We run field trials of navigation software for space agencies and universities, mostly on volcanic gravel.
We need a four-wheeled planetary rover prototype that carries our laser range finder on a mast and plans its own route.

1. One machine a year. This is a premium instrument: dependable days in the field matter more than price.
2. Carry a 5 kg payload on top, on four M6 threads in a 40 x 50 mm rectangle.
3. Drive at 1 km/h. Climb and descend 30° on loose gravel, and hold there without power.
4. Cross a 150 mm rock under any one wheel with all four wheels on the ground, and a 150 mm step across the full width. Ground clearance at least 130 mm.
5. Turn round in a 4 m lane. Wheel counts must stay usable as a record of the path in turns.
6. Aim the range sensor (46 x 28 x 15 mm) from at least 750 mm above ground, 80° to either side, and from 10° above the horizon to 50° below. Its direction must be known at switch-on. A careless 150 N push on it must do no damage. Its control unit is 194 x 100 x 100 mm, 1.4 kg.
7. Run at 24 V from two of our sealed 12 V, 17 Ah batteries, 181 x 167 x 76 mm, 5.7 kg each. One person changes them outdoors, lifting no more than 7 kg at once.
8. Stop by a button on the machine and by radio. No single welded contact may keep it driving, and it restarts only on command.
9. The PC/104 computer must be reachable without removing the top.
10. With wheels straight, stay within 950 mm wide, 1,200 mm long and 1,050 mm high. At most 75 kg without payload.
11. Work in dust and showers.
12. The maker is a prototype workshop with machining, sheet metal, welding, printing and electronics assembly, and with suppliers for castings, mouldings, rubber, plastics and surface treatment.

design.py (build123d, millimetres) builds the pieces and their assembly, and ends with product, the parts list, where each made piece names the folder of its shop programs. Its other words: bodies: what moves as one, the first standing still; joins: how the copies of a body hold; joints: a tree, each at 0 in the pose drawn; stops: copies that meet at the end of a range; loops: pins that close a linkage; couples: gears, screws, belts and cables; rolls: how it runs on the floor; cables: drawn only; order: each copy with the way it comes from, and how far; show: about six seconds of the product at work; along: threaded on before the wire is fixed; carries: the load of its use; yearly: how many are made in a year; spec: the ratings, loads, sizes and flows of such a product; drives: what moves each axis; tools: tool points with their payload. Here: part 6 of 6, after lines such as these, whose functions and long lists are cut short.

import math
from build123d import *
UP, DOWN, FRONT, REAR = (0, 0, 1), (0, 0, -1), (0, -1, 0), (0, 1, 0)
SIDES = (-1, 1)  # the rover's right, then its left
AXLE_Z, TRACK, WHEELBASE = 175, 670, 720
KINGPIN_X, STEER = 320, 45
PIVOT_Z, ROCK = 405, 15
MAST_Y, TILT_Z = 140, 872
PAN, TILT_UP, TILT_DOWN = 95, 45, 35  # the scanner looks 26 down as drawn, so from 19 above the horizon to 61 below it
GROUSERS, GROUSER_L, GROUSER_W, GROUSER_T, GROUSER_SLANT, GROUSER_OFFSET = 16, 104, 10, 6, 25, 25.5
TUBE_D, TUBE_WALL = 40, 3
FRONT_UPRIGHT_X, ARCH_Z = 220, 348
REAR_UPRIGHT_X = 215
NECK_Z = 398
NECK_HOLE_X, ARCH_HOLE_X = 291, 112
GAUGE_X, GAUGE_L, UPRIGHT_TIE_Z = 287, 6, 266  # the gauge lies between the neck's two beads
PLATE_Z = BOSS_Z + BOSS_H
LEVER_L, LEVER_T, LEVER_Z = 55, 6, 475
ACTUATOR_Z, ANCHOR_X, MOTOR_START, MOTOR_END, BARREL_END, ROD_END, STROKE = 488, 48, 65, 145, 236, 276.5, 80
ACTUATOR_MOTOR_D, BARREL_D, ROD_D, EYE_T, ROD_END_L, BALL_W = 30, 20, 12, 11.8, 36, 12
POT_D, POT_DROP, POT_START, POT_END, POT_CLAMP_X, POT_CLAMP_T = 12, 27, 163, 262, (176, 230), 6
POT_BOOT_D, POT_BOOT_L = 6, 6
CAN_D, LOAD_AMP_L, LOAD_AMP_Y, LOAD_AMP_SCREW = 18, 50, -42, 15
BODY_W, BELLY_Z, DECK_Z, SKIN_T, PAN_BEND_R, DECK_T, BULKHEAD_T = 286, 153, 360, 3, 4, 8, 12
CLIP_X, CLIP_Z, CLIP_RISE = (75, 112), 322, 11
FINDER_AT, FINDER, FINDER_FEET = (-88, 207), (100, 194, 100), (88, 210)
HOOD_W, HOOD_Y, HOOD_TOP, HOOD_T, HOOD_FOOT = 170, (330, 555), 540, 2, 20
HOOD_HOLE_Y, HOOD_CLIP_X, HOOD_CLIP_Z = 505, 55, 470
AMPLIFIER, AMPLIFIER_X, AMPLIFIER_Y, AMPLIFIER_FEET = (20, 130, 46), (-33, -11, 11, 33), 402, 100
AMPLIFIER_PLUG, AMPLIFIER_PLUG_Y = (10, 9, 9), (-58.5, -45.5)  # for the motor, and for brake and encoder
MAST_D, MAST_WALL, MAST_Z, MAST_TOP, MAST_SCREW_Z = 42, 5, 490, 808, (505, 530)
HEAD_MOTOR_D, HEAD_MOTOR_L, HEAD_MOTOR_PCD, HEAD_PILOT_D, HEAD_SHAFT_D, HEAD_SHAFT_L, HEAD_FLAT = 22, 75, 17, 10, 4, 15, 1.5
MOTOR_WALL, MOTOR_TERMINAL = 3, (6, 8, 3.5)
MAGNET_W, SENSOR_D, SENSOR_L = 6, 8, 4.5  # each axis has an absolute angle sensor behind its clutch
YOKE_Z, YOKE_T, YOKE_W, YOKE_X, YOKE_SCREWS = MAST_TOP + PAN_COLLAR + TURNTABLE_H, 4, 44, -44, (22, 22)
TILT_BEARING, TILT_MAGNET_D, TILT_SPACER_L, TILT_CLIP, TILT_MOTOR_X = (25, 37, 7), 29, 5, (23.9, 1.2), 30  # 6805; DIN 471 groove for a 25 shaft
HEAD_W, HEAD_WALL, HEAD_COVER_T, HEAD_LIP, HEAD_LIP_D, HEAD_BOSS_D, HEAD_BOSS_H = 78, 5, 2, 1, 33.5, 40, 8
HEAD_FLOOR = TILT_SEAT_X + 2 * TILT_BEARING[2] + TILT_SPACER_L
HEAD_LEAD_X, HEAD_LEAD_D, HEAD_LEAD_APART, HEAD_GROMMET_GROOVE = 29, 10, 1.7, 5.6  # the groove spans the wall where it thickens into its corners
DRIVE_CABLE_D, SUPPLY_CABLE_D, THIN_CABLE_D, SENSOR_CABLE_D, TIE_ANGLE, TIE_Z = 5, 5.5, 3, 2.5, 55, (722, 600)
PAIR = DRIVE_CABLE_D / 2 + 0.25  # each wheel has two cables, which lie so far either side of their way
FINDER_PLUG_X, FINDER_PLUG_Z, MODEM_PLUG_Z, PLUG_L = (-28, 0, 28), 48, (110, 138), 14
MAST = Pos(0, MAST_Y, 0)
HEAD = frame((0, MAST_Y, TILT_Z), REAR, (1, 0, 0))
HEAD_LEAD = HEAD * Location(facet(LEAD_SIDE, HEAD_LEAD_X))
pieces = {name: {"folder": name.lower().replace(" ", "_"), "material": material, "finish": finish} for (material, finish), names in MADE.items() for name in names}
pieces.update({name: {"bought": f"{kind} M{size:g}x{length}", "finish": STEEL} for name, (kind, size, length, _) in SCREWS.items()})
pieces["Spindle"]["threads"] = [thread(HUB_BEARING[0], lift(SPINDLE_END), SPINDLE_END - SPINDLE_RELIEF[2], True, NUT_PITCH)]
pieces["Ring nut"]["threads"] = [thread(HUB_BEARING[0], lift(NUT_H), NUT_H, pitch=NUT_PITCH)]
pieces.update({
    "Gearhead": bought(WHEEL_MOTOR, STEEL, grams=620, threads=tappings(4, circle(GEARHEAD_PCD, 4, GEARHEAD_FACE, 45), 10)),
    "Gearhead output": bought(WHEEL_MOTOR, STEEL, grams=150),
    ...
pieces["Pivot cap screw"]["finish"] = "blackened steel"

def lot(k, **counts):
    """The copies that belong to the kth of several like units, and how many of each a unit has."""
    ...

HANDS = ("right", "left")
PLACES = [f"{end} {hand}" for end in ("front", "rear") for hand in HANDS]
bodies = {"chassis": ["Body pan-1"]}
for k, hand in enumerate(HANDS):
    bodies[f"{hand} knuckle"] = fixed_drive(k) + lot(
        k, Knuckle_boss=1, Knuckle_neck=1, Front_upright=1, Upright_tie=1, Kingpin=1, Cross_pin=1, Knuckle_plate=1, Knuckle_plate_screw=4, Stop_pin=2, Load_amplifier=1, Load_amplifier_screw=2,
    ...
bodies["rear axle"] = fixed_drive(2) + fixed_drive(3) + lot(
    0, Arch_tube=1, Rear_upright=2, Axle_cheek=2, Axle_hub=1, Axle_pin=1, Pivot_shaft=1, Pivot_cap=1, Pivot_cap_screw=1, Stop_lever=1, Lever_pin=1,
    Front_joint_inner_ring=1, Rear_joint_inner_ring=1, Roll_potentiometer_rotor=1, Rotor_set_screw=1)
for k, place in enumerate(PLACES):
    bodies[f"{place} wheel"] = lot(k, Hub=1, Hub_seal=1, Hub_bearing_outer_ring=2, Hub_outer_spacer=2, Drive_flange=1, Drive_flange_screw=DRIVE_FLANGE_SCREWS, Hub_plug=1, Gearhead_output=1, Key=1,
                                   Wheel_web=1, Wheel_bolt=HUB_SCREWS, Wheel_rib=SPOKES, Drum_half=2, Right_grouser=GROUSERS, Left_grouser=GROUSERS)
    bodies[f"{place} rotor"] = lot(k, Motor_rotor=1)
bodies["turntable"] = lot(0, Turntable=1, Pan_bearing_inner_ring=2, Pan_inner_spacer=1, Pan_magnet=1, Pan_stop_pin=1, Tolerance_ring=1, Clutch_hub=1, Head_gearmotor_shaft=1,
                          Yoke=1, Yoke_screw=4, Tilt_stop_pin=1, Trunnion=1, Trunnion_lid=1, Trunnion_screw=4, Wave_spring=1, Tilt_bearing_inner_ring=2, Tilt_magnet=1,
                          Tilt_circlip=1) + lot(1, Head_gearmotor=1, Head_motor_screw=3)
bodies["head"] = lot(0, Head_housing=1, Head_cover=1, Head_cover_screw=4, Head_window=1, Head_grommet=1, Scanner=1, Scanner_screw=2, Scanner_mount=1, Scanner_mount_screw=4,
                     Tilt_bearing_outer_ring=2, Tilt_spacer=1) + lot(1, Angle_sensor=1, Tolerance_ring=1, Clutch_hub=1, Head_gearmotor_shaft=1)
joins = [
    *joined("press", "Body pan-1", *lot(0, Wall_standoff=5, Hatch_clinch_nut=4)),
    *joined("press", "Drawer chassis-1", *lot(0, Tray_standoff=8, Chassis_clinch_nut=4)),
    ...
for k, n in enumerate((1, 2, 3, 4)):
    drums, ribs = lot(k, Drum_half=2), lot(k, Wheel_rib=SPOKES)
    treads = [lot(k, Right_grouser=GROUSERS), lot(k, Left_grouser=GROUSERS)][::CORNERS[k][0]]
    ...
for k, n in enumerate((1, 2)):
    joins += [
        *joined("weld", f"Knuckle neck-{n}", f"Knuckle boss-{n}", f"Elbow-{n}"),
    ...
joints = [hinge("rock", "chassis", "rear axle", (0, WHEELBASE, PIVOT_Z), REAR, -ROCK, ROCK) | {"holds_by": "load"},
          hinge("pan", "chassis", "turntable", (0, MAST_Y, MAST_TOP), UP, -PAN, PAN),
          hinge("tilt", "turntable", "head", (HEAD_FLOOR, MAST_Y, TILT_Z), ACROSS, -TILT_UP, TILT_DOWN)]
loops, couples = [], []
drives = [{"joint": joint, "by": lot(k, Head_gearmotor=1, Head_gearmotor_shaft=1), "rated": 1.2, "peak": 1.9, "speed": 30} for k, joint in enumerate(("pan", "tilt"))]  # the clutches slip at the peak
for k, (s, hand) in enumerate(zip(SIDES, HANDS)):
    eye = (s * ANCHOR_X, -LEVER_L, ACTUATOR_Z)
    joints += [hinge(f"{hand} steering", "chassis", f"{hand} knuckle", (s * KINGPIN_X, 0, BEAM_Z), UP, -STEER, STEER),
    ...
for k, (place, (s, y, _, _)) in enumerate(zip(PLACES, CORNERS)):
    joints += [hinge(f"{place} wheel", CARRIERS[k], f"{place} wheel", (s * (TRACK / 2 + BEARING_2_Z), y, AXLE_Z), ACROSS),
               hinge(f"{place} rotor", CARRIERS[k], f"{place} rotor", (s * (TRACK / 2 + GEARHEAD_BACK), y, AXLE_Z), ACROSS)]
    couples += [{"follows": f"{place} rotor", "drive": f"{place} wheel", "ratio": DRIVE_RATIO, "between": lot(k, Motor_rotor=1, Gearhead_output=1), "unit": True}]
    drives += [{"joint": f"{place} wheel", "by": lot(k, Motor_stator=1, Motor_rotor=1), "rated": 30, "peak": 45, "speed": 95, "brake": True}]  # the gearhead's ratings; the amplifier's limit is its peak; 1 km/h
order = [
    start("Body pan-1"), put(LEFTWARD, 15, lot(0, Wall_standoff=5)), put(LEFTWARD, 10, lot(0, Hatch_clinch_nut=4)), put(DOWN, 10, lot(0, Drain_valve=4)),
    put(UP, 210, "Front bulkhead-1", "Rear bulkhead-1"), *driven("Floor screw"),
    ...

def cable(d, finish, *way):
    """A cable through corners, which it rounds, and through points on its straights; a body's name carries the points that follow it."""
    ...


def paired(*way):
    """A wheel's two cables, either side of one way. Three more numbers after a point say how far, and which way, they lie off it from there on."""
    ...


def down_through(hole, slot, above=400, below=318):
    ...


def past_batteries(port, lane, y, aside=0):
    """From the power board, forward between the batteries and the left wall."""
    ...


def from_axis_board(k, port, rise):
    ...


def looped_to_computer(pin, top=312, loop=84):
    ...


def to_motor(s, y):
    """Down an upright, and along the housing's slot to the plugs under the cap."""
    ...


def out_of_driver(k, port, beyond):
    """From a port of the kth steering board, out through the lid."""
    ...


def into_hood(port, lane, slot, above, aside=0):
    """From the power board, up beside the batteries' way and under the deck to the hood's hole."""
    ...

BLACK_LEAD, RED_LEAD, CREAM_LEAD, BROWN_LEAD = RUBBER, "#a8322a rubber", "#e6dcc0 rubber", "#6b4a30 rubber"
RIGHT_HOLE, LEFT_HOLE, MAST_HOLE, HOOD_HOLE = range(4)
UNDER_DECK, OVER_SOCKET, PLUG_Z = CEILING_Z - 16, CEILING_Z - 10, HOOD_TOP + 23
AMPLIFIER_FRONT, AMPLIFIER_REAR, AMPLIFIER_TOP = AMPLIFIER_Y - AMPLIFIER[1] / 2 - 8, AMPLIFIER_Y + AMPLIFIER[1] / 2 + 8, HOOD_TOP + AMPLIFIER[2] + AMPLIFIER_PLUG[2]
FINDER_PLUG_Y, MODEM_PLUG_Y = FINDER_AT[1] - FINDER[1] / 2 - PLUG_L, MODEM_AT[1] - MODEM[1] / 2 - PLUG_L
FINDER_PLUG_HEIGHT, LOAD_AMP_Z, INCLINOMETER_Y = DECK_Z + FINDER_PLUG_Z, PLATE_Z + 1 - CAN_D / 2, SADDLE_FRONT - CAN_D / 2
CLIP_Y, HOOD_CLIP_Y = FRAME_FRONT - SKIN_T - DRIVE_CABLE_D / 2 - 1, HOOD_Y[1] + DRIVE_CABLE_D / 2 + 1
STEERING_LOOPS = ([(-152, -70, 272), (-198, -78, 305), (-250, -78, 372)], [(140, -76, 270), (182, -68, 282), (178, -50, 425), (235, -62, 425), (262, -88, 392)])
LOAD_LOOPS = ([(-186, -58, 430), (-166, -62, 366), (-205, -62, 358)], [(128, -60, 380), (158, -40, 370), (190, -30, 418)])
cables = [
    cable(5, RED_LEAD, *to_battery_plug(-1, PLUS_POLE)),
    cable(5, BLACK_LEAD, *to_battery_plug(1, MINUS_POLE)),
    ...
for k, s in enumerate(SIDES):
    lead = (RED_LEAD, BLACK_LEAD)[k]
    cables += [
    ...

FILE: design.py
for k, (s, hand) in enumerate(zip(SIDES, HANDS)):
    knuckle, barrel, x, rear_x = f"{hand} knuckle", f"{hand} barrel", AMPLIFIER_X[k + 1], AMPLIFIER_X[3 * k]
    top_y, apart, clip_x = AMPLIFIER_Y + sum(AMPLIFIER_PLUG_Y) / 2, (AMPLIFIER_PLUG_Y[1] - AMPLIFIER_PLUG_Y[0]) / 2, s * (HOOD_CLIP_X - CLIP_RISE)
    cables += [
        *paired((x, top_y, AMPLIFIER_TOP, 0, apart, 0), (x, top_y, 624), (s * 18, 290, 614, 0, 0, PAIR), (s * 33, 175, 510), (s * 34, 90, 480), (s * 38, 40, 392, PAIR, 0, 0), (s * 56, CLIP_Y, 392, PAIR, 0, 0),
                (s * 56, CLIP_Y, 360), (s * 56, CLIP_Y, CLIP_Z, 0, 0, PAIR), (s * 74, CLIP_Y, CLIP_Z), (s * 114, CLIP_Y, CLIP_Z), (s * 132, CLIP_Y, CLIP_Z),
                *STEERING_LOOPS[k], knuckle, (s * NECK_HOLE_X, -62, NECK_Z, 0, 0, PAIR),
                (s * NECK_HOLE_X, -TUBE_D / 2, NECK_Z), (s * NECK_HOLE_X, 11, NECK_Z), (s * 236, 2, NECK_Z - 8), (s * FRONT_UPRIGHT_X, 0, 326), *to_motor(s, 0)),
        *paired((rear_x, top_y, AMPLIFIER_TOP, 0, apart, 0), (rear_x, top_y, 622), (s * 22, 410, 602, PAIR, 0, 0), (s * 35, 585, 600), (clip_x, HOOD_CLIP_Y, 520, PAIR, 0, 0),
                (clip_x, HOOD_CLIP_Y, 415), (s * 70, 640, 375), "rear axle", (s * ARCH_HOLE_X, 690, 440), (s * ARCH_HOLE_X, WHEELBASE, 410, 0, PAIR, 0),
                (s * ARCH_HOLE_X, WHEELBASE, ARCH_Z + TUBE_D / 2), (s * ARCH_HOLE_X, WHEELBASE, ARCH_Z - 11), (s * 196, WHEELBASE, ARCH_Z - 6), (s * REAR_UPRIGHT_X, WHEELBASE, 290),
                *to_motor(s, WHEELBASE)),
        cable(4, BLACK_LEAD, *out_of_driver(k, "bus", 42), *down_through(k, 6, 440, 296 - 8 * k), *past_batteries(f"steering {k + 1}", 104, 64 + 36 * k)[::-1]),
        cable(3, CREAM_LEAD, *out_of_driver(k, "motor", 30), (s * 54, 50, 520), (s * 54, -10, 524), barrel, (s * 74, -LEVER_L, 524), (s * 74, -LEVER_L, ACTUATOR_Z + ACTUATOR_MOTOR_D / 2)),
        cable(2.5, BLACK_LEAD, *out_of_driver(k, "angle", 30), (s * 104, 50, 420), (s * 100, -35, 418), barrel,
              (s * 125, -LEVER_L, ACTUATOR_Z - POT_DROP), (s * (POT_START - POT_BOOT_L), -LEVER_L, ACTUATOR_Z - POT_DROP)),
        cable(2.5, BLACK_LEAD, *out_of_driver(k, "load", 38), (s * 124, 55, 415), (s * 140, -45, 428), *LOAD_LOOPS[k], knuckle,
              (s * 256, LOAD_AMP_Y, LOAD_AMP_Z), (s * (KINGPIN_X - LOAD_AMP_L / 2 - 5), LOAD_AMP_Y, LOAD_AMP_Z)),
        cable(1.5, CREAM_LEAD, knuckle, (s * GAUGE_X, 0, NECK_Z - TUBE_D / 2 - 4), (s * GAUGE_X, 0, 360), (s * 305, LOAD_AMP_Y, 366), (s * 305, LOAD_AMP_Y, PLATE_Z + 1 - CAN_D)),
    ]
for k, x in enumerate(AMPLIFIER_X):
    cables += [
        cable(SUPPLY_CABLE_D, RED_LEAD, *into_hood(f"drive {k + 1}", 104, (3, 1, 7, 5)[k], (420, 425, 445, 470)[k]),
              (x, HOOD_HOLE_Y, 490), (x, HOOD_HOLE_Y, HOOD_TOP), (x, HOOD_HOLE_Y, PLUG_Z), (x, AMPLIFIER_REAR, PLUG_Z)),
        cable(3, CREAM_LEAD, (x, AMPLIFIER_FRONT, PLUG_Z), (x, 305 - 5 * k, PLUG_Z), (-76 + 9 * k, 285 - 5 * k, 556 - 4 * k), (-80 + 9 * k, 262, 468), (-72 + 7 * k, 120, 468),
              *down_through(RIGHT_HOLE, (2, 1, 0, 7)[k], 455), *looped_to_computer(k + 2)),
    ]


def out_of_head(side):
    """Along the axis of the head's grommet, and aside."""
    return ["head", *((HEAD_LEAD * Pos(side * HEAD_LEAD_APART, 0, z)).position for z in (-16, -HEAD_WALL, 2, 12))]


def down_the_mast(lane):
    """The head's three leads are laced together; they run round a loose loop, and down the mast under its ties."""
    x, y, _ = (MAST * Rot(0, 0, TIE_ANGLE) * Pos(MAST_D / 2 + 1.7, -lane * (THIN_CABLE_D + 0.1))).position
    return (62 + 4 * lane, 178, 822), "chassis", (70 + 4 * lane, 160, 762), (x + 4, y, 752), (x, y, 735), (x, y, 598), (x, y, 582)


def in_head(*spots):
    return [(HEAD * Pos(spot)).position for spot in spots]


TILT_LEAD_X = TILT_MOTOR_X - HEAD_MOTOR_L - MOTOR_TERMINAL[2] / 2
cables += [
    cable(THIN_CABLE_D, BROWN_LEAD, "turntable", (TILT_LEAD_X, MAST_Y + MOTOR_TERMINAL[0] / 2, TILT_Z), (TILT_LEAD_X, MAST_Y + 21, TILT_Z), (TILT_LEAD_X, MAST_Y + 40, TILT_Z),
          (-38, MAST_Y + 40, YOKE_Z), *down_the_mast(-1), (75, 140, 515), *down_through(LEFT_HOLE, 3, 440, 290),
          (56, 150, 288), (16, 150, 268), *from_axis_board(3, "motor", 90)[::-1]),
    cable(SENSOR_CABLE_D, BLACK_LEAD, "head", *in_head((17.5, 0, HEAD_FLOOR + SENSOR_D), (17.5, 0, 0), (7.2, -15.7, 10)), *out_of_head(-1), *down_the_mast(0), (72, 134, 512),
          *down_through(LEFT_HOLE, 4, 435, 284), (44, 130, 284), (6, 130, 282), *from_axis_board(3, "angle", 100)[::-1]),
    cable(THIN_CABLE_D, BLACK_LEAD, "head", *in_head((-7.7, -15.7, HEAD_LEAD_X + HEAD_LEAD_APART)), *out_of_head(1), *down_the_mast(1), (70, 128, 508), (30, 70, 440),
          (FINDER_AT[0] + FINDER_PLUG_X[2] + 10, 48, 425), (FINDER_AT[0] + FINDER_PLUG_X[2], 78, FINDER_PLUG_HEIGHT), (FINDER_AT[0] + FINDER_PLUG_X[2], FINDER_PLUG_Y, FINDER_PLUG_HEIGHT)),
]

product = {
    "name": "Planetary rover prototype",
    "yearly": 1,
    "pieces": pieces,
    "bodies": bodies,
    "joins": joins,
    "joints": joints,
    "stops": [*({"joint": "rock", "at": s * ROCK, "between": ["Stop lever-1", f"Bumper-{k + 1}"]} for k, s in enumerate(SIDES)),
              *({"joint": "pan", "at": s * PAN, "between": ["Pan stop pin-1", "Pan housing-1"]} for s in SIDES),
              *({"joint": "tilt", "at": end, "between": ["Head housing-1", "Tilt stop pin-1"]} for end in (-TILT_UP, TILT_DOWN))],
    "loops": loops,
    "couples": couples,
    "drives": drives,
    "rolls": {"along": FRONT, "wheels": [[f"{place} wheel", *lot(k, Right_grouser=GROUSERS, Left_grouser=GROUSERS)] for k, place in enumerate(PLACES)]},
    "tools": [{"on": "Deck-1", "at": (80, 130, DECK_Z), "payload_kg": 5}],
    "carries": [{"on": ["Deck-1"], "newtons": 50}],
    "spec": {
        "grams": 65000, "volts": 24,
        "loads": [{"joint": "front left wheel", "newton_metres": 45}, {"joint": "rock", "newton_metres": 110},  # a stalled drive; one rear wheel off the ground
                  {"joint": "left steering", "newton_metres": 42},  # a rock met by the drum's outer edge: 1160 N on the actuator at full lock
                  {"on": "Wheel web-2", "newtons": 450, "way": REAR}, {"on": "Head housing-1", "newtons": 150, "way": REAR}],  # a rock met at full speed; a hand
    },
    "cables": cables,
    "order": order,
    "show": [
        {"move": {"tilt": -30, "pan": -45}, "seconds": 1},
        {"move": {"pan": 50, "tilt": 20}, "seconds": 1.5},
        {"move": {"pan": 0, "tilt": -10, "roll": 250}, "seconds": 1},
        {"move": {"right steering": 22, "left steering": 36, "pan": 30, "roll": 450}, "seconds": 1},
        {"move": {"right steering": -36, "left steering": -22, "pan": -30, "roll": 750}, "seconds": 1.5},
        {"move": {"right steering": 0, "left steering": 0, "pan": 0, "tilt": 0, "roll": 950}, "seconds": 1},
    ],
}
